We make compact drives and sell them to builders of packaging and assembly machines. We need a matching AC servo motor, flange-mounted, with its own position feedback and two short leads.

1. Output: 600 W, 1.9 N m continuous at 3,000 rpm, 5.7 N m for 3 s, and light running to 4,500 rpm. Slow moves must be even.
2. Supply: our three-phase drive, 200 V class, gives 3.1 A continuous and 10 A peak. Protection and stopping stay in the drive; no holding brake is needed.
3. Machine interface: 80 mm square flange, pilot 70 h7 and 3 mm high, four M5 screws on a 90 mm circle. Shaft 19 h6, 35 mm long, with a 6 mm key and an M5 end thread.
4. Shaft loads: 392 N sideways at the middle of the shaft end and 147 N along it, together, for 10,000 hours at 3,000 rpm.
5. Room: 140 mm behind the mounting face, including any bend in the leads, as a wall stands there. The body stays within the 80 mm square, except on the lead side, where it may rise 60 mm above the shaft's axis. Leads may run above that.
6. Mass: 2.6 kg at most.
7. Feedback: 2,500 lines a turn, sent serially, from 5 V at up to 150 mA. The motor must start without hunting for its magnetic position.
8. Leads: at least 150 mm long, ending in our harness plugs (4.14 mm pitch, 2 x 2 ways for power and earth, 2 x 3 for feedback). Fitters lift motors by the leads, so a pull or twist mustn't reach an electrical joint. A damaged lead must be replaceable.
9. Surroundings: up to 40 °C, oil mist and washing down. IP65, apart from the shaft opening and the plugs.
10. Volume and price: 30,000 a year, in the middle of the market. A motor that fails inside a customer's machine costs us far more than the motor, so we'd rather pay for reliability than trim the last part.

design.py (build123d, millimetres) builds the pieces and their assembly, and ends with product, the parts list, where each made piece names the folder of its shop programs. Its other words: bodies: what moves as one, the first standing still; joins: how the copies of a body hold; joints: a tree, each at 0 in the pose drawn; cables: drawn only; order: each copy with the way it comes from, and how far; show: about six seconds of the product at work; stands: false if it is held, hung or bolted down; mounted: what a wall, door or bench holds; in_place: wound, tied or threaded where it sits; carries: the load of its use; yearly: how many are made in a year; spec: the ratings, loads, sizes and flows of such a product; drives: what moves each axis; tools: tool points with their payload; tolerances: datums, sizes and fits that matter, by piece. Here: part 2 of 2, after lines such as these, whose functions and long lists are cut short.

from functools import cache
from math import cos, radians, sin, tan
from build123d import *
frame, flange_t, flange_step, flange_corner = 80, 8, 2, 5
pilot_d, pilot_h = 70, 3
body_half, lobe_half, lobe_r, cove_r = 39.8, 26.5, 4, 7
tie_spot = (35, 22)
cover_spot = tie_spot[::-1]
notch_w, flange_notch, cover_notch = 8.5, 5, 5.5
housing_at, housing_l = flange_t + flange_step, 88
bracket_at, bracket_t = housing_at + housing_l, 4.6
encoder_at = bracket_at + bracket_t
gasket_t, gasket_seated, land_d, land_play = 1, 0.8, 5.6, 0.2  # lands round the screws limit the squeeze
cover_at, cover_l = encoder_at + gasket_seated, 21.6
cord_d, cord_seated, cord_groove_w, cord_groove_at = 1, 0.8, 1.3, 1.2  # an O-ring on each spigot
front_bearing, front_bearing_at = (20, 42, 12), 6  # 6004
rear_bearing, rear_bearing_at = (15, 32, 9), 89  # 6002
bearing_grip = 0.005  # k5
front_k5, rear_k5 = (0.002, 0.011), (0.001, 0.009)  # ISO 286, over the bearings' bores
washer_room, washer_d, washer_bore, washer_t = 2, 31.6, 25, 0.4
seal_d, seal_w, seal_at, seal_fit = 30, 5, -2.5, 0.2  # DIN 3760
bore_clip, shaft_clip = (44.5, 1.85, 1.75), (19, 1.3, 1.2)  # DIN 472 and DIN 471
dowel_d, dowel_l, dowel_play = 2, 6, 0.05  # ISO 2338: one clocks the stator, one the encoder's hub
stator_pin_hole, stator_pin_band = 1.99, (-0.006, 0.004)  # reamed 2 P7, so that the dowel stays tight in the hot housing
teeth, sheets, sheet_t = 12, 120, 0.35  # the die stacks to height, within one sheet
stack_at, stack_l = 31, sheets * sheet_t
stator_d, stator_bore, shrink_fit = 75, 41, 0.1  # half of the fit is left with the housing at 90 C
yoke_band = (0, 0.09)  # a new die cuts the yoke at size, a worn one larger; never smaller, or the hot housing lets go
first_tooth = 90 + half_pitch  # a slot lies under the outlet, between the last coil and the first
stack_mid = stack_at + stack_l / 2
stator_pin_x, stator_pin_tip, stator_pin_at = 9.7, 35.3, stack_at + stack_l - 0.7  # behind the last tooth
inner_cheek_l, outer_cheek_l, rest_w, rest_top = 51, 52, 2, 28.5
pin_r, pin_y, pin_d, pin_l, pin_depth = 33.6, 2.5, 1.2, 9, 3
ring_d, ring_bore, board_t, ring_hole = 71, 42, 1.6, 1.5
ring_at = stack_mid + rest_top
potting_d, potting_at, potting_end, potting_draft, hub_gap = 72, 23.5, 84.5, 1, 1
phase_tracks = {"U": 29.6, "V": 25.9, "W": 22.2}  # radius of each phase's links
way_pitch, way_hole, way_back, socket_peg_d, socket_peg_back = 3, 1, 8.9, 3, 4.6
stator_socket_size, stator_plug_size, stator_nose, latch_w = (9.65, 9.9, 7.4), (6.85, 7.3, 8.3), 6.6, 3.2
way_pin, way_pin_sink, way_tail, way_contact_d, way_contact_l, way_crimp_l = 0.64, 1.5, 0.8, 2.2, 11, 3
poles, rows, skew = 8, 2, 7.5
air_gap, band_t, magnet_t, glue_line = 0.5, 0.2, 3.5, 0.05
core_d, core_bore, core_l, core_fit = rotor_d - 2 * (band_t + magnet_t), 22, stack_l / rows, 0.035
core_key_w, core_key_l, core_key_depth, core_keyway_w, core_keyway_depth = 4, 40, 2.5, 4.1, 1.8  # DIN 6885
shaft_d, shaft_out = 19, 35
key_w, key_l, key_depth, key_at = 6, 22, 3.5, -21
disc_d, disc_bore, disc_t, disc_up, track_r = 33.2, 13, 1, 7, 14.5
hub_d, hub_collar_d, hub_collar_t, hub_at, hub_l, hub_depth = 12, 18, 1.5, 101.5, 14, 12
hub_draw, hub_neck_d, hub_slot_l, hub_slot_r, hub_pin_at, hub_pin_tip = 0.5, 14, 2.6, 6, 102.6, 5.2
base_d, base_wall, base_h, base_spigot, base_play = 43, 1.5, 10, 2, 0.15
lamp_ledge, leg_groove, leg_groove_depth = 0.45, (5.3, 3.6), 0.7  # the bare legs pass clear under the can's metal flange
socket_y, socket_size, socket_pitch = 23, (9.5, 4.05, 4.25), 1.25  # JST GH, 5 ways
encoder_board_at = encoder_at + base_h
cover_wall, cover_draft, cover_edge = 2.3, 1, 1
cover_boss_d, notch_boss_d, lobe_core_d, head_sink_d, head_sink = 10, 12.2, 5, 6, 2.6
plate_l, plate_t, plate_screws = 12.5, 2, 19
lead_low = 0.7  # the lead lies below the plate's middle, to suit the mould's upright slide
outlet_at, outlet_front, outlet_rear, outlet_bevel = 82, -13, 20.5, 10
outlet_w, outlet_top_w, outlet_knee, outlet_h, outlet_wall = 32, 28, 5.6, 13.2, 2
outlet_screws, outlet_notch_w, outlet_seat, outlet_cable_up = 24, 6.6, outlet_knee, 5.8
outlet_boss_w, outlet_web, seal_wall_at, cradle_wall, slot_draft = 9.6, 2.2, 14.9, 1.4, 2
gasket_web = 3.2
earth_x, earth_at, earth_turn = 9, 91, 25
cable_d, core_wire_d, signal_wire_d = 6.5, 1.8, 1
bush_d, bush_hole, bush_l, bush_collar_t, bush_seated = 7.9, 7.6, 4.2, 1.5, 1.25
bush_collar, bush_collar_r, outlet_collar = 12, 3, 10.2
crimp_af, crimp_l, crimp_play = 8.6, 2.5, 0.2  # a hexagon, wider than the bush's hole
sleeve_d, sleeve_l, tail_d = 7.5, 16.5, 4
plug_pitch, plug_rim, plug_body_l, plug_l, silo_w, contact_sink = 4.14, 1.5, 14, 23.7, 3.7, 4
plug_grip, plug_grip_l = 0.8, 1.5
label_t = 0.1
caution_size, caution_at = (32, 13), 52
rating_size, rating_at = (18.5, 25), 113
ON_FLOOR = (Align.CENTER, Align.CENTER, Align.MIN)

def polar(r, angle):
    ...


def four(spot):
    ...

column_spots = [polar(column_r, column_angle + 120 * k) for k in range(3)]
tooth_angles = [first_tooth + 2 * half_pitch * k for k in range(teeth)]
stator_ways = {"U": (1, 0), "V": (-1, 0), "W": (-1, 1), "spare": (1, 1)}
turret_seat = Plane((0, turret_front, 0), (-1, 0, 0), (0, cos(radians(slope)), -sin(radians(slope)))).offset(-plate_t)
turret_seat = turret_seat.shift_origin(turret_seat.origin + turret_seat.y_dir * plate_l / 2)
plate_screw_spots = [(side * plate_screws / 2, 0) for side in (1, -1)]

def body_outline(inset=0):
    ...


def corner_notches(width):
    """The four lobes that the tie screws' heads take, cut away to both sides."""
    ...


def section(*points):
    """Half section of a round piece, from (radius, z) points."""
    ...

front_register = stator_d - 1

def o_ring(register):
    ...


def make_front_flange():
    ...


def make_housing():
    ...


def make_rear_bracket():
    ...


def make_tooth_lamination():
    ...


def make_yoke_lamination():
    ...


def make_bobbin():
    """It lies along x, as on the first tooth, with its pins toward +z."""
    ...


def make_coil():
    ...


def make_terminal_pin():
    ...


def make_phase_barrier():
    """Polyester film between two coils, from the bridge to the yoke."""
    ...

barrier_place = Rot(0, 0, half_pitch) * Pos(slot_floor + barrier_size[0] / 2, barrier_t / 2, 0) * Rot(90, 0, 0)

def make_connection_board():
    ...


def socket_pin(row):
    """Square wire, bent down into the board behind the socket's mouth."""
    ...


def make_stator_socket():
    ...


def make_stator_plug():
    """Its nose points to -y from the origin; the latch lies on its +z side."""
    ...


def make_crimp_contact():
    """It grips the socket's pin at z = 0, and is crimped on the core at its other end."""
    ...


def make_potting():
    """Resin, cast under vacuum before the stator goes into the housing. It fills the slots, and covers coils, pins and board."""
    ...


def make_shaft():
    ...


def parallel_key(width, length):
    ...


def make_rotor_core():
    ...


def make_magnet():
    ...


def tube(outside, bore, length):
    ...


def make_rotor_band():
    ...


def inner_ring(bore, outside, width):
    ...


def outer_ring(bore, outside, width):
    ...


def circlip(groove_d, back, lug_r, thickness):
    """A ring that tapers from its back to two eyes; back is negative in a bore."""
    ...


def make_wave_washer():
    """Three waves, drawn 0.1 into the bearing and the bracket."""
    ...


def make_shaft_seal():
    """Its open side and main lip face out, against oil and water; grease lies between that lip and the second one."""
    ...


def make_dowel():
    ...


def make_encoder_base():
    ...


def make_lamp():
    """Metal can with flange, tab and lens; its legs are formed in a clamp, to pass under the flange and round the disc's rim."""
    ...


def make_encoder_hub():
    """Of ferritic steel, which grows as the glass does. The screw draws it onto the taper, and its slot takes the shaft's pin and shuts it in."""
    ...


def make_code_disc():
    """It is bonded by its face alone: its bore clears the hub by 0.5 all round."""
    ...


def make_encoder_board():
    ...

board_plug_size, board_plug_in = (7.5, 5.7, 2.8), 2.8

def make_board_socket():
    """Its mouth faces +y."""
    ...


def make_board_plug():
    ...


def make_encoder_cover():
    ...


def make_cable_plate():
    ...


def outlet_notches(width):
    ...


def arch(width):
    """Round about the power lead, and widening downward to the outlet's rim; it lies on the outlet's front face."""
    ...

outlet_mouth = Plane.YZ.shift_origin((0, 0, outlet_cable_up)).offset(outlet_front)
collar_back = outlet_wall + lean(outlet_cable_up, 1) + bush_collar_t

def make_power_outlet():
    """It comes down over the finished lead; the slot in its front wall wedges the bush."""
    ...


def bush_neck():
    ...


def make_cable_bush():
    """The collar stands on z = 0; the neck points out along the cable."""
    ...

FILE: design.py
def make_outlet_bush():
    """As the cable bush, with a tongue that fills the outlet's slot flush, and bears on the gasket."""
    with BuildPart() as bush:
        extrude(arch(outlet_collar), bush_collar_t, dir=(0, 0, 1))
        revolve(bush_neck(), Axis.Z)
        extrude(arch(bush_d + 0.1), collar_back, dir=(0, 0, 1))
        Cylinder(cable_d / 2, bush_l, align=ON_FLOOR, mode=Mode.SUBTRACT)
    return bush.part


def make_strain_ring():
    """As crimped on the jacket; its flats face +y and -y."""
    with BuildPart() as ring:
        with BuildSketch():
            RegularPolygon(crimp_af / 2, 6, major_radius=False)
            Circle(cable_d / 2, mode=Mode.SUBTRACT)
        extrude(amount=crimp_l)
    return ring.part


def cover_gasket_outline():
    with BuildSketch() as outline:
        add(body_outline(0.2))
        Circle(Vector(tie_spot).length - notch_w / 2 - gasket_web, mode=Mode.SUBTRACT)
        add(corner_notches(notch_w), mode=Mode.SUBTRACT)
        with Locations(*four(cover_spot)):
            Circle(land_d / 2 + land_play / 2, mode=Mode.SUBTRACT)
    return outline.sketch.face()


def make_cover_gasket():
    with BuildPart() as gasket:
        extrude(cover_gasket_outline(), gasket_t, dir=(0, 0, 1))
    return gasket.part


def outlet_gasket_outline():
    window = seal_wall_at - outlet_wall / 2 - 0.1 - outlet_front - outlet_web
    with BuildSketch() as opening:
        with Locations((outlet_front + outlet_web, 0)):
            Rectangle(window, outlet_w - 2 * outlet_web, align=(Align.MIN, Align.CENTER))
        add(outlet_notches(outlet_boss_w), mode=Mode.SUBTRACT)
        fillet(opening.vertices().filter_by(lambda corner: abs(corner.Y) > outlet_screws / 2 + 1), 1)
    with BuildSketch() as outline:
        with Locations((outlet_front, 0)):
            RectangleRounded(outlet_rear - outlet_front, outlet_w, 1, align=(Align.MIN, Align.CENTER))
        add(opening.sketch, mode=Mode.SUBTRACT)
        add(outlet_notches(land_d + land_play), mode=Mode.SUBTRACT)
    return outline.sketch.face()


def make_outlet_gasket():
    with BuildPart() as gasket:
        extrude(outlet_gasket_outline(), gasket_t, dir=(0, 0, 1))
    return gasket.part


film_corner = 0.8


def film(size, thickness):
    with BuildPart() as sheet:
        with BuildSketch():
            RectangleRounded(*size, film_corner)
        extrude(amount=thickness)
    return sheet.part


def make_caution_label():
    return film(caution_size, label_t)


def make_rating_label():
    return film(rating_size, label_t)


# ---- Plugs and fasteners ----

def plug(columns):
    """Two rows of keyed silos along +z from the wire face, with a grip at each end of that face and a latch on the +y side."""
    depth = 2 * plug_pitch + plug_rim
    with BuildPart() as housing:
        with BuildSketch():
            RectangleRounded(columns * plug_pitch + plug_rim, depth, 0.6)
        extrude(amount=plug_body_l)
        with BuildSketch():
            RectangleRounded(columns * plug_pitch + plug_rim + 2 * plug_grip, depth - 2, 0.6)
        extrude(amount=plug_grip_l)
        with BuildSketch(Plane.XY.offset(plug_body_l)) as silos:
            with GridLocations(plug_pitch, plug_pitch, columns, 2):
                Rectangle(silo_w, silo_w)
            chamfer(silos.vertices().group_by(Axis.Y)[-1], 1)
        extrude(amount=plug_l - plug_body_l)
        with BuildSketch(Plane.YZ):
            with Locations((depth / 2, 0)):
                Polygon((0, 8), (1.4, 8), (1.4, 3), (2, 1), (3, 1), (2.4, 3), (2.4, 18), (1, 19.5), (0.5, 19.5), (0.5, 17.5), (1.4, 17.5), (1.4, 10.5), (0, 10.5), align=None)
        extrude(amount=1.8, both=True)
        with GridLocations(plug_pitch, plug_pitch, columns, 2):
            Cylinder(1.4, plug_l, align=ON_FLOOR, mode=Mode.SUBTRACT)
    return housing.part


def sleeve(end_d):
    """Shrunk over the jacket, and at its far end onto what is end_d across."""
    wall = (sleeve_d - cable_d) / 2
    bore = [(cable_d / 2, 0), (cable_d / 2, sleeve_l - 3), (end_d / 2, sleeve_l)]
    with BuildPart() as part:
        revolve(section(*bore, (end_d / 2 + wall / 2, sleeve_l), (sleeve_d / 2, sleeve_l - 3), (sleeve_d / 2, 0.5), (sleeve_d / 2 - wall / 2, 0)), Axis.Z)
    return part.part


def make_contact():
    with BuildPart() as contact:
        revolve(section((1, 0), (1.4, 0), (1.4, 9), (0.7, 10), (0.7, 17.5), (0.3, 18.3), (0, 18.3), (0, 4), (1, 4)), Axis.Z)
    return contact.part


lug_t, lug_barrel_l, lug_barrel_d, lock_washer_t = 0.8, 4.5, 3.2, 0.5
lug_barrel = Pos(0, 5.6, 1.4) * Rot(-45, 0, 0)


def make_earth_lug():
    """Ring terminal for M4; its barrel rises at 45 degrees toward +y."""
    with BuildPart() as lug:
        with BuildSketch():
            Circle(3.8)
            Rectangle(3, lug_barrel.position.Y + 1.2, align=(Align.CENTER, Align.MIN))
            Circle(2.15, mode=Mode.SUBTRACT)
        extrude(amount=lug_t)
        with Locations(lug_barrel):
            Cylinder(lug_barrel_d / 2, lug_barrel_l, align=ON_FLOOR)
            with Locations((0, 0, 1)):
                Cylinder(core_wire_d / 2, lug_barrel_l, align=ON_FLOOR, mode=Mode.SUBTRACT)
    return lug.part


def cap_screw(d, length, head_d, key):
    with BuildPart() as screw:
        revolve(section((0, -length), (0.38 * d, -length), (d / 2, 0.12 * d - length), (d / 2, 0), (head_d / 2, 0), (head_d / 2, 0.9 * d),
                        (0.45 * head_d, d), (0, d)), Axis.Z)
        with BuildSketch(Plane.XY.offset(d)):
            RegularPolygon(key / 2, 6, major_radius=False)
        extrude(amount=-0.55 * d, mode=Mode.SUBTRACT)
    return screw.part


def pan_screw(d, length, head_d, head_h, point=0.12):
    with BuildPart() as screw:
        revolve(section((0, -length), (max(d / 2 - point * d, 0.2), -length), (d / 2, point * d - length), (d / 2, 0), (head_d / 2, 0),
                        (head_d / 2, head_h), (0, head_h)), Axis.Z)
        fillet(screw.edges().group_by(Axis.Z)[-1], 0.55 * head_h)
        with BuildSketch(Plane.XY.offset(head_h)):
            with PolarLocations(0, 2, angular_range=180):
                Rectangle(0.52 * head_d, 0.12 * head_d)
        extrude(amount=-0.6 * head_h, mode=Mode.SUBTRACT)
    return screw.part


# ---- Places ----

motor = Location(Plane((0, 0, frame / 2), (0, 1, 0), (1, 0, 0)))
flip = Rot(0, 180, 0)


def along(z, x=0, y=0):
    return motor * Pos(x, y, z)


def spot_at(z, x=0, y=0):
    return along(z, x, y).position


def aimed(origin, way, up):
    """z along way, and y as near to up as it can lie."""
    return Location(Plane(origin, Vector(up).cross(Vector(way)), way))


tooth_places = [along(stack_mid) * Rot(0, 0, angle) for angle in tooth_angles]
row_places = [along(stack_at + k * core_l) * Rot(0, 0, (k - 0.5) * skew) for k in range(rows)]
core_places = [row_places[0], row_places[1] * Pos(0, 0, core_l) * Rot(180, 0, 0)]
stator_socket_place = along(ring_at + board_t, 0, potting_d / 2)
stator_plug_place = stator_socket_place * Pos(0, 0, stator_socket_size[2] / 2)
phase_places = {phase: stator_plug_place * Pos(side * way_pitch / 2, 0.3 - stator_nose, (row - 0.5) * way_pitch) * Rot(-90, 0, 0)
                for phase, (side, row) in stator_ways.items() if phase in phase_tracks}
outlet_place = Pos(outlet_at, 0, frame / 2 + body_half + gasket_seated)
seat_place = along(cover_at) * Location(turret_seat)
bush_places = [outlet_place * Location(outlet_mouth) * Pos(0, 0, collar_back) * flip, seat_place * Pos(0, -lead_low, -bush_seated)]
ring_places = [place * Pos(0, 0, -crimp_l) * Rot(0, 0, turn) for place, turn in zip(bush_places, (90, 0))]
lug_place = Pos(earth_at, earth_x, frame / 2 + body_half) * Rot(0, 0, 90 + earth_turn)
socket_place = along(encoder_board_at + board_t, 0, socket_y)
board_plug_place = socket_place * Pos(0, socket_size[1] / 2 - board_plug_in, socket_size[2] / 2)
side_face = Rot(90, 0, 0)

# The leads as they lie: power, then feedback
sleeve_places = [aimed((-40.5, -60, 14), (-15.5, 3, -3), (0, 0, 1)), aimed((-54.5, 0, 61), (-13, 0, -10.5), (0, 0, 1))]
plug_places = [aimed((-83.5, -47, 13), (-0.05, 0.94, -0.35), (-0.3, 0, 1)), aimed((-70.5, 0, 34.5), (0, 0, -1), (0.25, 1, 0))]
power_ways = {"U": (-1, 1), "V": (1, 1), "W": (-1, -1), "earth": (1, -1)}
signal_ways = {"5 V": (2, -1), "0 V": (0, -1), "PS+": (-2, -1), "PS-": (-2, 1), "shield": (0, 1)}
contact_places = {name: place * Pos(x * plug_pitch / 2, y * plug_pitch / 2, contact_sink)
                  for place, ways in zip(plug_places, (power_ways, signal_ways)) for name, (x, y) in ways.items()}

if __name__ == "__main__":
    tooth_sheet, yoke_sheet, bobbin, coil, pin = make_tooth_lamination(), make_yoke_lamination(), make_bobbin(), make_coil(), make_terminal_pin()
    barrier, core, magnet, contact, strain_ring = make_phase_barrier(), make_rotor_core(), make_magnet(), make_contact(), make_strain_ring()
    dowel, crimp_contact, short_pin, long_pin = make_dowel(), make_crimp_contact(), socket_pin(0), socket_pin(1)
    tie_screw, cover_screw, encoder_screw = cap_screw(4, 12, 7, 3), pan_screw(3, 25, 5.6, 2.4), pan_screw(3, 16, 5.6, 2.4)
    outlet_screw, plate_screw = pan_screw(3, 10, 5.6, 2.4), pan_screw(2.2, 6.5, 4.2, 1.8, 0.8)
    sheet_places = [along(stack_at + k * sheet_t) * Rot(0, 0, first_tooth) for k in range(sheets)]
    assembly = Compound(children=[
        motor * make_front_flange(),  # Front flange-1
        along(housing_at) * make_housing(),  # Housing-1
        along(bracket_at) * make_rear_bracket(),  # Rear bracket-1
        along(housing_at + cord_groove_at + cord_groove_w / 2) * o_ring(front_register),  # Front O-ring-1
        along(bracket_at - cord_groove_at - cord_groove_w / 2) * o_ring(stator_d),  # Rear O-ring-1
        *[along(flange_notch, *spot) * flip * tie_screw for spot in four(tie_spot)],  # Tie screw
        *[along(encoder_at, *spot) * tie_screw for spot in four(tie_spot)],  # Tie screw
        *[place * tooth_sheet for place in sheet_places],  # Tooth lamination
        *[place * yoke_sheet for place in sheet_places],  # Yoke lamination
        *[place * bobbin for place in tooth_places],  # Bobbin
        *[place * coil for place in tooth_places],  # Coil
        *[place * Pos(pin_r, side * pin_y, outer_cheek_l / 2 - pin_depth) * pin for place in tooth_places for side in (1, -1)],  # Terminal pin
        *[place * barrier_place * barrier for place in tooth_places],  # Phase barrier
        along(ring_at) * make_connection_board(),  # Connection board-1
        stator_socket_place * make_stator_socket(),  # Stator socket-1
        *[stator_socket_place * Pos(side * way_pitch / 2, 0, 0) * short_pin for side in (1, -1)],  # Short socket pin
        *[stator_socket_place * Pos(side * way_pitch / 2, 0, 0) * long_pin for side in (1, -1)],  # Long socket pin
        stator_plug_place * make_stator_plug(),  # Stator plug-1
        *[place * crimp_contact for place in phase_places.values()],  # Crimp contact
        tooth_places[0] * make_potting(),  # Potting-1
        motor * make_shaft(),  # Shaft-1
        along(key_at, shaft_d / 2 - key_depth) * parallel_key(key_w, key_l),  # Key-1
        along(stack_mid, core_bore / 2 - core_key_depth) * parallel_key(core_key_w, core_key_l),  # Core key-1
        along(stator_pin_at, stator_pin_x, stator_pin_tip) * Rot(-90, 0, 0) * dowel,  # Dowel-1
        along(hub_pin_at, hub_pin_tip - dowel_l) * Rot(0, 90, 0) * dowel,  # Dowel-2
        *[place * core for place in core_places],  # Rotor core
        *[place * Rot(0, 0, k * 360 / poles) * Pos(0, 0, 2 * glue_line) * magnet for place in row_places for k in range(poles)],  # Magnet
        along(stack_at) * make_rotor_band(),  # Rotor band-1
        along(front_bearing_at) * inner_ring(*front_bearing),  # Front bearing inner-1
        along(front_bearing_at) * outer_ring(*front_bearing),  # Front bearing outer-1
        along(rear_bearing_at) * inner_ring(*rear_bearing),  # Rear bearing inner-1
        along(rear_bearing_at) * outer_ring(*rear_bearing),  # Rear bearing outer-1
        along(front_bearing_at + front_bearing[2]) * circlip(bore_clip[0], -4.1, 18.7, bore_clip[2]),  # Bore circlip-1
        along(front_bearing_at - shaft_clip[2]) * circlip(shaft_clip[0], 2.6, 10.9, shaft_clip[2]),  # Shaft circlip-1
        along(rear_bearing_at + rear_bearing[2] + (washer_room - washer_t) / 2) * make_wave_washer(),  # Wave washer-1
        along(seal_at) * make_shaft_seal(),  # Shaft seal-1
        lug_place * make_earth_lug(),  # Earth lug-1
        lug_place * Pos(0, 0, lug_t) * tube(9, 4.3, lock_washer_t),  # Earth washer-1
        lug_place * Pos(0, 0, lug_t + lock_washer_t) * pan_screw(4, 6, 8, 3.1),  # Earth screw-1
        along(encoder_at) * make_encoder_base(),  # Encoder base-1
        along(encoder_at + base_wall + lamp_ledge, track_r) * make_lamp(),  # Encoder lamp-1
        along(hub_at) * make_encoder_hub(),  # Encoder hub-1
        along(encoder_at + disc_up) * make_code_disc(),  # Code disc-1
        along(hub_at + hub_l) * cap_screw(3, 8, 5.5, 2.5),  # Hub screw-1
        along(encoder_board_at) * make_encoder_board(),  # Encoder board-1
        *[along(encoder_board_at + board_t, *spot) * encoder_screw for spot in column_spots],  # Encoder screw
        socket_place * make_board_socket(),  # Board socket-1
        board_plug_place * make_board_plug(),  # Board plug-1
        along(encoder_at) * make_cover_gasket(),  # Cover gasket-1
        along(cover_at) * make_encoder_cover(),  # Encoder cover-1
        *[along(cover_at + cover_l - head_sink, *spot) * cover_screw for spot in four(cover_spot)],  # Cover screw
        seat_place * make_cable_plate(),  # Cable plate-1
        *[seat_place * Pos(*spot, plate_t) * plate_screw for spot in plate_screw_spots],  # Plate screw
        outlet_place * Pos(0, 0, -gasket_seated) * make_outlet_gasket(),  # Outlet gasket-1
        outlet_place * make_power_outlet(),  # Power outlet-1
        *[outlet_place * Pos(0, side * outlet_screws / 2, outlet_seat) * outlet_screw for side in (1, -1)],  # Outlet screw
        bush_places[0] * make_outlet_bush(),  # Outlet bush-1
        bush_places[1] * make_cable_bush(),  # Cable bush-1
        *[place * strain_ring for place in ring_places],  # Strain ring
        sleeve_places[0] * sleeve(cable_d),  # Power sleeve-1
        sleeve_places[1] * sleeve(tail_d),  # Feedback sleeve-1
        plug_places[0] * plug(2),  # Power plug-1
        plug_places[1] * plug(3),  # Feedback plug-1
        *[place * contact for place in contact_places.values()],  # Contact
        Pos(caution_at, -body_half, frame / 2) * side_face * make_caution_label(),  # Caution label-1
        Pos(cover_at, -body_half, frame / 2) * Rot(0, 0, cover_draft) * Pos(rating_at - cover_at, 0, 0) * side_face * make_rating_label(),  # Rating label-1
    ])


# ---- Leads: each is a list of (point, direction), from the motor to the plug ----

def station(place, z=0, x=0, y=0):
    return (place * Pos(x, y, z)).position, Plane(place).z_dir


def sweep_through(start, points, end):
    """Each free point heads from the one before it to the one after."""
    spots = [start[0], *map(Vector, points), end[0]]
    return [start, *[(b, (c - a).normalized()) for a, b, c in zip(spots, spots[1:], spots[2:])], end]


def inside(jacket, up, x, y):
    return [station(aimed(point, way, up), 0, x, y) for point, way in jacket]


def to_plug(name):
    return [station(contact_places[name], -contact_sink), station(contact_places[name], 2)]


def cable(d, finish, stations):
    return {"d": d, "finish": finish,
            "through": [["frame", [round(v, 2) for v in point], [round(v, 3) for v in Vector(way).normalized()]] for point, way in stations]}


power_jacket = [station(bush_places[0], -crimp_l - 0.5),
                *sweep_through(station(bush_places[0], bush_l + 8), [(42, -3, 88), (23, -20, 86), (13, -44, 76), (7, -60, 60), (-7, -65, 38), (-24, -63, 21.5)],
                               station(sleeve_places[0])),
                station(sleeve_places[0], sleeve_l), (Vector(-66, -56, 10.3), Vector(-1, 0, 0))]
feedback_jacket = [station(bush_places[1], -crimp_l),
                   *sweep_through(station(bush_places[1], bush_l - 1), [(96, 0, 101.5), (62, 0, 110.5), (20, 0, 105), (-22, 0, 85)], station(sleeve_places[1])),
                   station(sleeve_places[1], sleeve_l - 3)]
feedback_tail = [feedback_jacket[-1], station(sleeve_places[1], sleeve_l + 0.5), (Vector(-72, 0, 45), Vector(-0.5, 0, -0.87))]
rearward, upward = Vector(1, 0, 0), Vector(0, 0, 1)
power_lay = {"U": (-1, -1), "V": (1, -1), "W": (1, 1), "earth": (-1, 1)}
power_starts = {
    **{phase: [station(place, way_contact_l + z) for z in (0.5 - way_crimp_l, 2.6)] for phase, place in phase_places.items()},
    "earth": [station(lug_place * lug_barrel, z) for z in (1.5, lug_barrel_l)]}
power_crowns = {"U": spot_at(81, 1.1, 46.3), "V": spot_at(81, -1.3, 46.3), "W": spot_at(82.5, -1.3, 48.6), "earth": spot_at(79.5, 3, 47.4)}
power_arch = {"U": 1.5, "V": 3.5, "W": 1, "earth": 0}
power_colours = {"U": "#e0405f plastic", "V": "white plastic", "W": "black plastic", "earth": "#93b23c plastic"}
signal_colours = {"5 V": "white plastic", "0 V": "black plastic", "PS+": "#7f9be0 plastic", "PS-": "#4a3f96 plastic", "shield": "#20244f plastic"}


def power_core(name):
    jacket = inside(power_jacket, (0, 0, 1), *power_lay[name])
    loose, crimp = to_plug(name)
    bow = (jacket[-1][0] + loose[0]) / 2 + Vector(-1, -1.5, power_arch[name])
    start, leave = power_starts[name]
    return [start, *sweep_through(leave, [power_crowns[name]], jacket[0]), *jacket[1:-1], *sweep_through(jacket[-1], [bow], loose), crimp]


# Inside the cover the signal cores lie in a loop, so that the cover comes off far enough to unplug them
service_loop = sweep_through(station(board_plug_place * Rot(-90, 0, 0), board_plug_size[1]),
                             [spot_at(116.5, 5, 33.5), spot_at(117.5, 13, 29), spot_at(119.5, 15, 19), spot_at(120.5, 9, 11.5), spot_at(120.7, 2, 15),
                              spot_at(120.7, -4, 23), spot_at(119, -6, 30), spot_at(113.5, -2.5, 34), spot_at(111.6, 0, 39.5)], feedback_jacket[0])[1:-1]


def signal_core(k, name):
    x, lay = (k - 2) * socket_pitch, polar(1, 72 * k)
    plug_end = [((board_plug_place * Pos(x, y, 0)).position, upward) for y in (board_plug_size[1] - 2, board_plug_size[1] + 0.5)]
    jacket = inside(feedback_jacket + feedback_tail[1:], (0, 1, 0), lay[1], -lay[0])
    return [*plug_end, *inside(service_loop, rearward, *lay), *jacket, station(contact_places[name], -contact_sink - 4, -1.5), *to_plug(name)]


# ---- Assembly ----

REAR, FRONT, ABOVE, SIDE, KEY_SIDE = [1, 0, 0], [-1, 0, 0], [0, 0, 1], [0, -1, 0], [0, 1, 0]
SLOPE = list(Plane(seat_place).z_dir)
MOULDING, BLACK = "PBT-GF30 V0", "#38383c plastic"
HEADER = "Micro-Fit+ right-angle header, 2 x 2 ways, 600 V 13 A"


def copies(name, last, first=1):
    return [f"{name}-{k}" for k in range(first, last + 1)]


def put(names, way=None, travel=10):
    step = {"put": [names] if isinstance(names, str) else names}
    return {**step, "from": list(way), "travel": travel} if way else step


def group(name, first, *steps):
    return {"group": name, "steps": [put(first), *steps]}


def stack(name, sheet):
    first, *rest = copies(sheet, sheets)
    return group(name, first, *[put(copy, REAR, 1) for copy in rest])


def interlocked(sheet):
    return [[a, b, "press"] for a, b in zip(copies(sheet, sheets), copies(sheet, sheets, 2))]


def pins_of(k):
    return copies("Terminal pin", 2 * k, 2 * k - 1)


header_pins = copies("Short socket pin", 2) + copies("Long socket pin", 2)


def made(folder, material, finish):
    return {"folder": folder, "material": material, "finish": finish}


def bought(name, material, finish, **more):
    return {"bought": name, "material": material, "finish": finish, **more}


def fit(d, z, size):
    """The band of a diameter about a piece's axis: an ISO class, or [under, over]."""
    return {"at": [-d / 2, 0, z], "size": size}


def bearing_fit(bearing, at, limits):
    return fit(bearing[0] + bearing_grip, at + bearing[2] / 2, [round(limit - bearing_grip, 3) for limit in limits])


product = {
    "name": "AC servo motor, 80 mm flange, 600 W",
    "yearly": 30000,
    "pieces": {
        "Front flange": made("front_flange", "aluminium A380", "aluminium"),
        "Housing": made("housing", "aluminium 6063-T6", "anodised aluminium"),
        "Rear bracket": made("rear_bracket", "aluminium A380", "aluminium"),
        "Tooth lamination": made("tooth_lamination", "electrical steel M270-35A", "steel"),
        "Yoke lamination": made("yoke_lamination", "electrical steel M270-35A", "steel"),
        "Bobbin": made("bobbin", MOULDING, "#e6dfc8 plastic"),
        "Phase barrier": made("phase_barrier", "PET", "white plastic"),
        "Connection board": made("connection_board", "FR4", "green plastic"),
        "Shaft": made("shaft", "steel C45", "steel"),
        "Rotor core": made("rotor_core", "sintered steel", "steel"),
        "Encoder base": made("encoder_base", "PPS-GF40", "black plastic"),
        "Encoder hub": made("encoder_hub", "stainless steel 430", "stainless steel"),
        "Encoder board": made("encoder_board", "FR4", "green plastic"),
        "Encoder cover": made("encoder_cover", MOULDING, BLACK),
        "Cable plate": made("cable_plate", MOULDING, BLACK),
        "Power outlet": made("power_outlet", MOULDING, BLACK),
        "Cable bush": made("cable_bush", "rubber NBR", "black rubber"),
        "Outlet bush": made("outlet_bush", "rubber NBR", "black rubber"),
        "Cover gasket": made("cover_gasket", "rubber NBR", "black rubber"),
        "Outlet gasket": made("outlet_gasket", "rubber NBR", "black rubber"),
        "Caution label": made("caution_label", "PET", "#c4c6d2 plastic"),
        "Rating label": made("rating_label", "PET", "#e4e6f0 plastic"),
        "Coil": bought("enamelled copper winding wire 0.63 mm, class F, 50 turns", "copper", "copper", grams=16.5),
        "Terminal pin": bought("tinned terminal pin 1.2 x 9", "brass C260", "tin"),
        "Potting": bought("filled epoxy potting resin, class F", "resin", "#4a3526 plastic", grams=60),
        "Magnet": bought("NdFeB arc magnet N42SH, nickel plated, R19.8 x 3.5 x 20.8", "neodymium", "nickel", grams=6.7),
        "Rotor band": bought("aramid roving in epoxy, 0.2 mm layer", "fabric", "#c9a43a plastic", grams=1.5),
        "Front bearing inner": {"bought": "BEARING 6004"},
        "Front bearing outer": {"bought": "BEARING 6004"},
        "Rear bearing inner": {"bought": "BEARING 6002"},
        "Rear bearing outer": {"bought": "BEARING 6002"},
        "Bore circlip": bought("circlip DIN 472 42 x 1.75", "spring steel", "blackened steel", flexible=True),
        "Shaft circlip": bought("circlip DIN 471 20 x 1.2", "spring steel", "blackened steel", flexible=True),
        "Wave washer": bought("bearing wave spring for a 32 bore, 3.3 x 0.4, 3.8 high when free, 89 N at 2", "spring steel", "blackened steel", flexible=True),
        "Shaft seal": bought("radial shaft seal DIN 3760 AS 19 x 30 x 5 NBR, greased", "rubber NBR", "black rubber", grams=3),
        "Front O-ring": {"bought": "ORING 72x1"},
        "Rear O-ring": {"bought": "ORING 73x1"},
        "Key": bought("parallel key DIN 6885 A 6 x 6 x 22", "steel C45", "steel"),
        "Core key": bought("parallel key DIN 6885 A 4 x 4 x 40", "steel C45", "steel"),
        "Dowel": {"bought": "ISO2338 2x6"},
        "Code disc": bought("chrome-on-glass code disc 33.2 x 13 x 1, 2500 lines with U V W tracks", "glass", "clear", grams=1.8),
        "Encoder lamp": bought("infrared LED 850 nm 20 mA, TO-46 can with lens", "brass C260", "gold", grams=0.3),
        "Board socket": bought("JST GH socket SM05B-GHS-TB, 5 ways, 1 A", "PA6", "#efe8d4 plastic", grams=0.2),
        "Board plug": bought("JST GH plug GHR-05V-S, 5 ways, 1 A", "PA6", "#efe8d4 plastic", grams=0.2),
        "Stator socket": bought(HEADER, "PA6", "black plastic"),
        "Short socket pin": bought(HEADER, "brass C260", "tin"),
        "Long socket pin": bought(HEADER, "brass C260", "tin"),
        "Stator plug": bought("Micro-Fit+ keyed receptacle housing, 2 x 2 ways, 600 V", "PA6", "black plastic"),
        "Crimp contact": bought("Micro-Fit+ female crimp contact for 0.75 mm2, 13 A", "phosphor bronze", "tin"),
        "Earth lug": bought("crimp ring terminal M4 for 0.75 mm2, angled 45 degrees", "copper", "tin"),
        "Strain ring": bought("crimp ferrule 6.5 x 2.5, crimped to a hexagon of 8.6", "copper", "tin"),
        "Power sleeve": bought("polyolefin heat-shrink sleeve 9/4.5", "HDPE", "#55555c plastic"),
        "Feedback sleeve": bought("polyolefin heat-shrink sleeve 9/3", "HDPE", "#303038 plastic"),
        "Power plug": bought("Mini-Universal MATE-N-LOK plug housing, 2 x 2 ways, 600 V", "PA6", "#e9e2d2 plastic"),
        "Feedback plug": bought("Mini-Universal MATE-N-LOK plug housing, 2 x 3 ways", "PA6", "#e9e2d2 plastic"),
        "Contact": bought("Mini-Universal MATE-N-LOK crimp pin, 9 A", "brass C260", "tin", grams=0.2),
        "Tie screw": {"bought": "ISO4762 M4x12", "finish": "blackened steel"},
        "Earth screw": {"bought": "ISO7045 M4x6"},
        "Earth washer": {"bought": "DIN137 M4"},
        "Hub screw": {"bought": "ISO4762 M3x8"},
        "Encoder screw": {"bought": "ISO7045 M3x16"},
        "Cover screw": {"bought": "ISO7045 M3x25", "finish": "blackened steel"},
        "Outlet screw": {"bought": "ISO7045 M3x10"},
        "Plate screw": {"bought": "TAPPING 2.2x6.5"},
    },
    "bodies": {
        "frame": ["Front flange-1", "Housing-1"],
        "rotor": ["Shaft-1", "Key-1", "Core key-1", "Dowel-2", *copies("Rotor core", rows), *copies("Magnet", rows * poles), "Rotor band-1", "Front bearing inner-1",
                  "Rear bearing inner-1", "Shaft circlip-1", "Encoder hub-1", "Code disc-1", "Hub screw-1"],
    },
    "joins": [
        *interlocked("Tooth lamination"), *interlocked("Yoke lamination"),
        *[[star, ring, "press"] for star, ring in zip(copies("Tooth lamination", sheets), copies("Yoke lamination", sheets))],
        *[[sheet, "Housing-1", "press"] for sheet in copies("Yoke lamination", sheets)],
        *[[f"Bobbin-{k}", pin, "overmould"] for k in range(1, teeth + 1) for pin in pins_of(k)],
        *[[pin, other, "solder"] for k in range(1, teeth + 1) for pin in pins_of(k) for other in (f"Coil-{k}", "Connection board-1")],
        *[[f"Coil-{k}", f"Bobbin-{k}", "tie"] for k in range(1, teeth + 1)],
        *[[pin, "Connection board-1", "solder"] for pin in header_pins],
        *[["Potting-1", other, "glue"]
          for other in ("Tooth lamination-1", "Yoke lamination-1", "Connection board-1", *copies("Coil", teeth), *copies("Phase barrier", teeth))],
        *[[core, "Shaft-1", "press"] for core in copies("Rotor core", rows)],
        *[[magnet, f"Rotor core-{k // poles + 1}", "glue"] for k, magnet in enumerate(copies("Magnet", rows * poles))],
        *[["Rotor band-1", magnet, "glue"] for magnet in copies("Magnet", rows * poles)],
        ["Key-1", "Shaft-1", "press"], ["Core key-1", "Shaft-1", "press"], ["Dowel-1", "Housing-1", "press"], ["Dowel-2", "Shaft-1", "press"],
        ["Front bearing inner-1", "Shaft-1", "press"], ["Rear bearing inner-1", "Shaft-1", "press"],
        ["Shaft seal-1", "Front flange-1", "press"], ["Cable bush-1", "Cable plate-1", "press"],
        ["Code disc-1", "Encoder hub-1", "glue"],
        ["Encoder lamp-1", "Encoder base-1", "glue"], ["Encoder lamp-1", "Encoder board-1", "solder"],
        ["Board socket-1", "Encoder board-1", "solder"],
        ["Board plug-1", "Board socket-1", "press"], ["Stator plug-1", "Stator socket-1", "press"],
        *[[contact, "Stator plug-1", "press"] for contact in copies("Crimp contact", 3)],
        *[[contact, "Power plug-1", "press"] for contact in copies("Contact", 4)],
        *[[contact, "Feedback plug-1", "press"] for contact in copies("Contact", 9, 5)],
        # Medium thread-locker, which a key undoes; it also seals the threads of the outlet's screws
        ["Hub screw-1", "Shaft-1", "glue"],
        *[[screw, "Housing-1", "glue"] for screw in copies("Tie screw", 8) + copies("Outlet screw", 2)],
        *[[screw, "Rear bracket-1", "glue"] for screw in copies("Encoder screw", 3) + copies("Cover screw", 4)],
        ["Caution label-1", "Housing-1", "glue"], ["Rating label-1", "Encoder cover-1", "glue"],
    ],
    "joints": [{"name": "shaft", "type": "hinge", "on": "frame", "moves": "rotor", "at": list(spot_at(0)), "axis": REAR}],
    # 200 turns a phase, 1.3 ohm. With the skew, the iron's saturation and magnets at 100 C (1.19 T): 1.9 N m at 3.1 A, 5.7 N m at 9.6 A, 5.9 N m at 10 A.
    # Rated at 3000 rpm, where the peak takes 157 V; at the top speed, 4500 rpm, the cold winding makes 180 V of the drive's 200
    "drives": [{"joint": "shaft", "by": ["Coil-1", "Magnet-1"], "rated": 1.9, "peak": 5.7, "speed": 27000, "brake": False}],
    "tools": [{"on": "Shaft-1", "at": list(spot_at(-shaft_out / 2)), "payload_kg": 40}],
    "carries": [{"on": ["Shaft-1"], "newtons": 392}],
    # Motor rail: three phases from the outside drive (200 V class, 3.1 A rated, 10 A peak), by the power plug, three 0.75 mm2 cores and the
    #   stator's plug to the connection board and the coils, in star. Earth: the fourth core, to a lug on the housing under the outlet;
    #   the lug's seat and the housing's end faces and threads are left bare, so that flange and bracket are earthed too.
    # Encoder rail: 5 V, 0.1 A from the drive, by the feedback plug to the encoder board, which feeds the lamp and sends the position on the PS pair.
    # There is no brake and no fan. Fuses, overload protection and the stop circuit lie in the drive, which cuts the three phases
    #   and allows the peak current for 3 s.
    "cables": [
        cable(cable_d, "#4b4b50 rubber", power_jacket),
        *[cable(core_wire_d, colour, power_core(name)) for name, colour in power_colours.items()],
        cable(cable_d, "#4b4b50 rubber", feedback_jacket),
        cable(tail_d, "#303038 rubber", feedback_tail),
        *[cable(signal_wire_d, colour, signal_core(k, name)) for k, (name, colour) in enumerate(signal_colours.items())],
    ],
    "order": [
        stack("teeth", "Tooth lamination"),
        stack("yoke", "Yoke lamination"),

        *[group(f"winding {k}", f"Bobbin-{k}", put(pins_of(k), REAR), {"put": [f"Coil-{k}"], "in_place": "wound"}) for k in range(1, teeth + 1)],
        group("link board", "Connection board-1", put(["Stator socket-1", *header_pins], REAR)),
        # The stator is potted on its own, cured for 3 hours at 130 C, drawn off the mandrel and tested at 1500 V
        group("stator", "@teeth",
              *[put(f"@winding {k}", (0, *polar(1, angle)), 15) for k, angle in enumerate(tooth_angles, 1)],
              put("@yoke", FRONT, 55), put(copies("Phase barrier", teeth), FRONT, 60), put("@link board", REAR),
              {"put": ["Potting-1"], "in_place": "poured"}),
        group("housing", "Housing-1", put("Dowel-1", ABOVE)),
        # The magnets are magnetised on the rotor, with a north pole at the key
        group("rotor", "Shaft-1", put(["Core key-1", "Dowel-2"], KEY_SIDE),
              *[put(core, REAR, 85) for core in copies("Rotor core", rows)],
              put(copies("Magnet", poles), FRONT, 90),
              put(copies("Magnet", 2 * poles, poles + 1), REAR, 60),
              {"put": ["Rotor band-1"], "in_place": "wound"},
              put(["Rear bearing inner-1", "Rear bearing outer-1"], REAR, 25)),
        # The seal goes on over a sleeve that covers the keyway
        group("front end", "Front flange-1", put("Front O-ring-1", REAR, 15),
              put(["Front bearing inner-1", "Front bearing outer-1"], REAR, 20), put("Bore circlip-1", REAR),
              put("@rotor", REAR, 65), put("Shaft circlip-1", FRONT, 45), put("Shaft seal-1", FRONT, 40)),
        group("rear end", "Rear bracket-1", put("Rear O-ring-1", FRONT, 15), put("Wave washer-1", FRONT, 15)),
        # On a spindle with the shaft's taper and pin, the disc is shifted under a camera until its track runs true within 0.005
        # and its index lies on the pin; ultraviolet light then sets the glue. With the shaft's run-out, the angle is right within 2 minutes
        group("code wheel", "Encoder hub-1", put("Code disc-1", REAR)),
        group("read board", "Encoder board-1", put("Board socket-1", REAR)),
        # Both leads are finished and tested on the bench: plate, bush and sleeve threaded on, the ring crimped in the open, a plug at each end
        group("power entry", "Outlet bush-1", put("Strain ring-1", REAR)),
        group("feedback entry", "Cable plate-1", put("Cable bush-1", -Plane(seat_place).z_dir), put("Strain ring-2", -Plane(seat_place).z_dir)),
        group("stator plug", "Stator plug-1", put(copies("Crimp contact", 3), ABOVE, 15)),
        group("power plug", "Power plug-1", put(copies("Contact", 4), -Plane(plug_places[0]).z_dir, 25)),
        group("feedback plug", "Feedback plug-1", put(copies("Contact", 9, 5), -Plane(plug_places[1]).z_dir, 25)),
        # The feedback lead's small plug is passed in through the turret, and the plate screwed down
        group("cover", "Encoder cover-1", put("@feedback entry", SLOPE), put(copies("Plate screw", 2), SLOPE)),
        put("@stator"), put("@housing", FRONT, 80),
        put("@front end", FRONT, 120), put(copies("Tie screw", 4), FRONT, 20),
        put("@rear end", REAR, 30), put(copies("Tie screw", 8, 5), REAR, 20),
        put("Outlet gasket-1", ABOVE), put("@stator plug", ABOVE, 15),
        put("Earth lug-1", ABOVE), put("Earth washer-1", ABOVE), put("Earth screw-1", ABOVE, 15),
        put("@power entry", ABOVE), put("Power outlet-1", ABOVE, 15), put(copies("Outlet screw", 2), ABOVE, 20),
        put("Encoder base-1", REAR, 15), put("Encoder lamp-1", REAR, 15),
        put("@code wheel", REAR, 15), put("Hub screw-1", REAR, 15),
        # With the shaft turning, the board is shifted on its pegs until A and B stand 90 degrees apart; it is then screwed down, and the lamp soldered.
        # Key and dowels hold the U V W tracks within 1.5 degrees of the poles. Direct current from U to V and W then locks the rotor,
        # and what is left of that angle is written into the encoder's EEPROM
        put("@read board", REAR, 15), put(copies("Encoder screw", 3), REAR, 20),
        put("Cover gasket-1", REAR, 20), put("Board plug-1", ABOVE, 6), put("@cover", REAR, 25), put(copies("Cover screw", 4), REAR, 35),
        put(["Power sleeve-1", "Feedback sleeve-1"], FRONT, 20), put("@power plug", FRONT, 20), put("@feedback plug", FRONT, 20),
        put("Key-1", KEY_SIDE), put(["Caution label-1", "Rating label-1"], SIDE),
    ],
    "show": [{"move": {"shaft": 90}, "seconds": 0.8}, {"move": {"shaft": 270}, "seconds": 1}, {"move": {"shaft": 0}, "seconds": 1.2},
             {"move": {"shaft": 1440}, "seconds": 3, "steady": True}],
    "tolerances": {
        "Front flange": {"features": [fit(pilot_d, -pilot_h / 2, "h7")]},
        "Housing": {"features": [fit(stator_d, stack_mid - housing_at, "H7"),
                                 {"at": [stator_pin_x, stator_d / 2, stator_pin_at - housing_at], "d": stator_pin_hole, "size": list(stator_pin_band)}]},
        "Yoke lamination": {"features": [fit(stator_d + shrink_fit, sheet_t / 2, list(yoke_band))]},
        "Shaft": {"features": [fit(shaft_d, key_at, "h6"), bearing_fit(front_bearing, front_bearing_at, front_k5),
                               bearing_fit(rear_bearing, rear_bearing_at, rear_k5)]},
    },
    "stands": False,
    "mounted": ["Front flange-1"],
    "spec": {
        "grams": 2300,
        "volts": 200, "watts": 600, "ip": 65,
        "mates": [["Front flange-1", "PCD 90"]],
        "loads": [{"on": "Shaft-1", "newtons": 392, "way": [0, 0, -1], "at": list(spot_at(-shaft_out / 2))},
                  {"on": "Shaft-1", "newtons": 147, "way": REAR, "at": list(spot_at(-shaft_out))},
                  {"joint": "shaft", "newton_metres": 5.7}],
    },
}
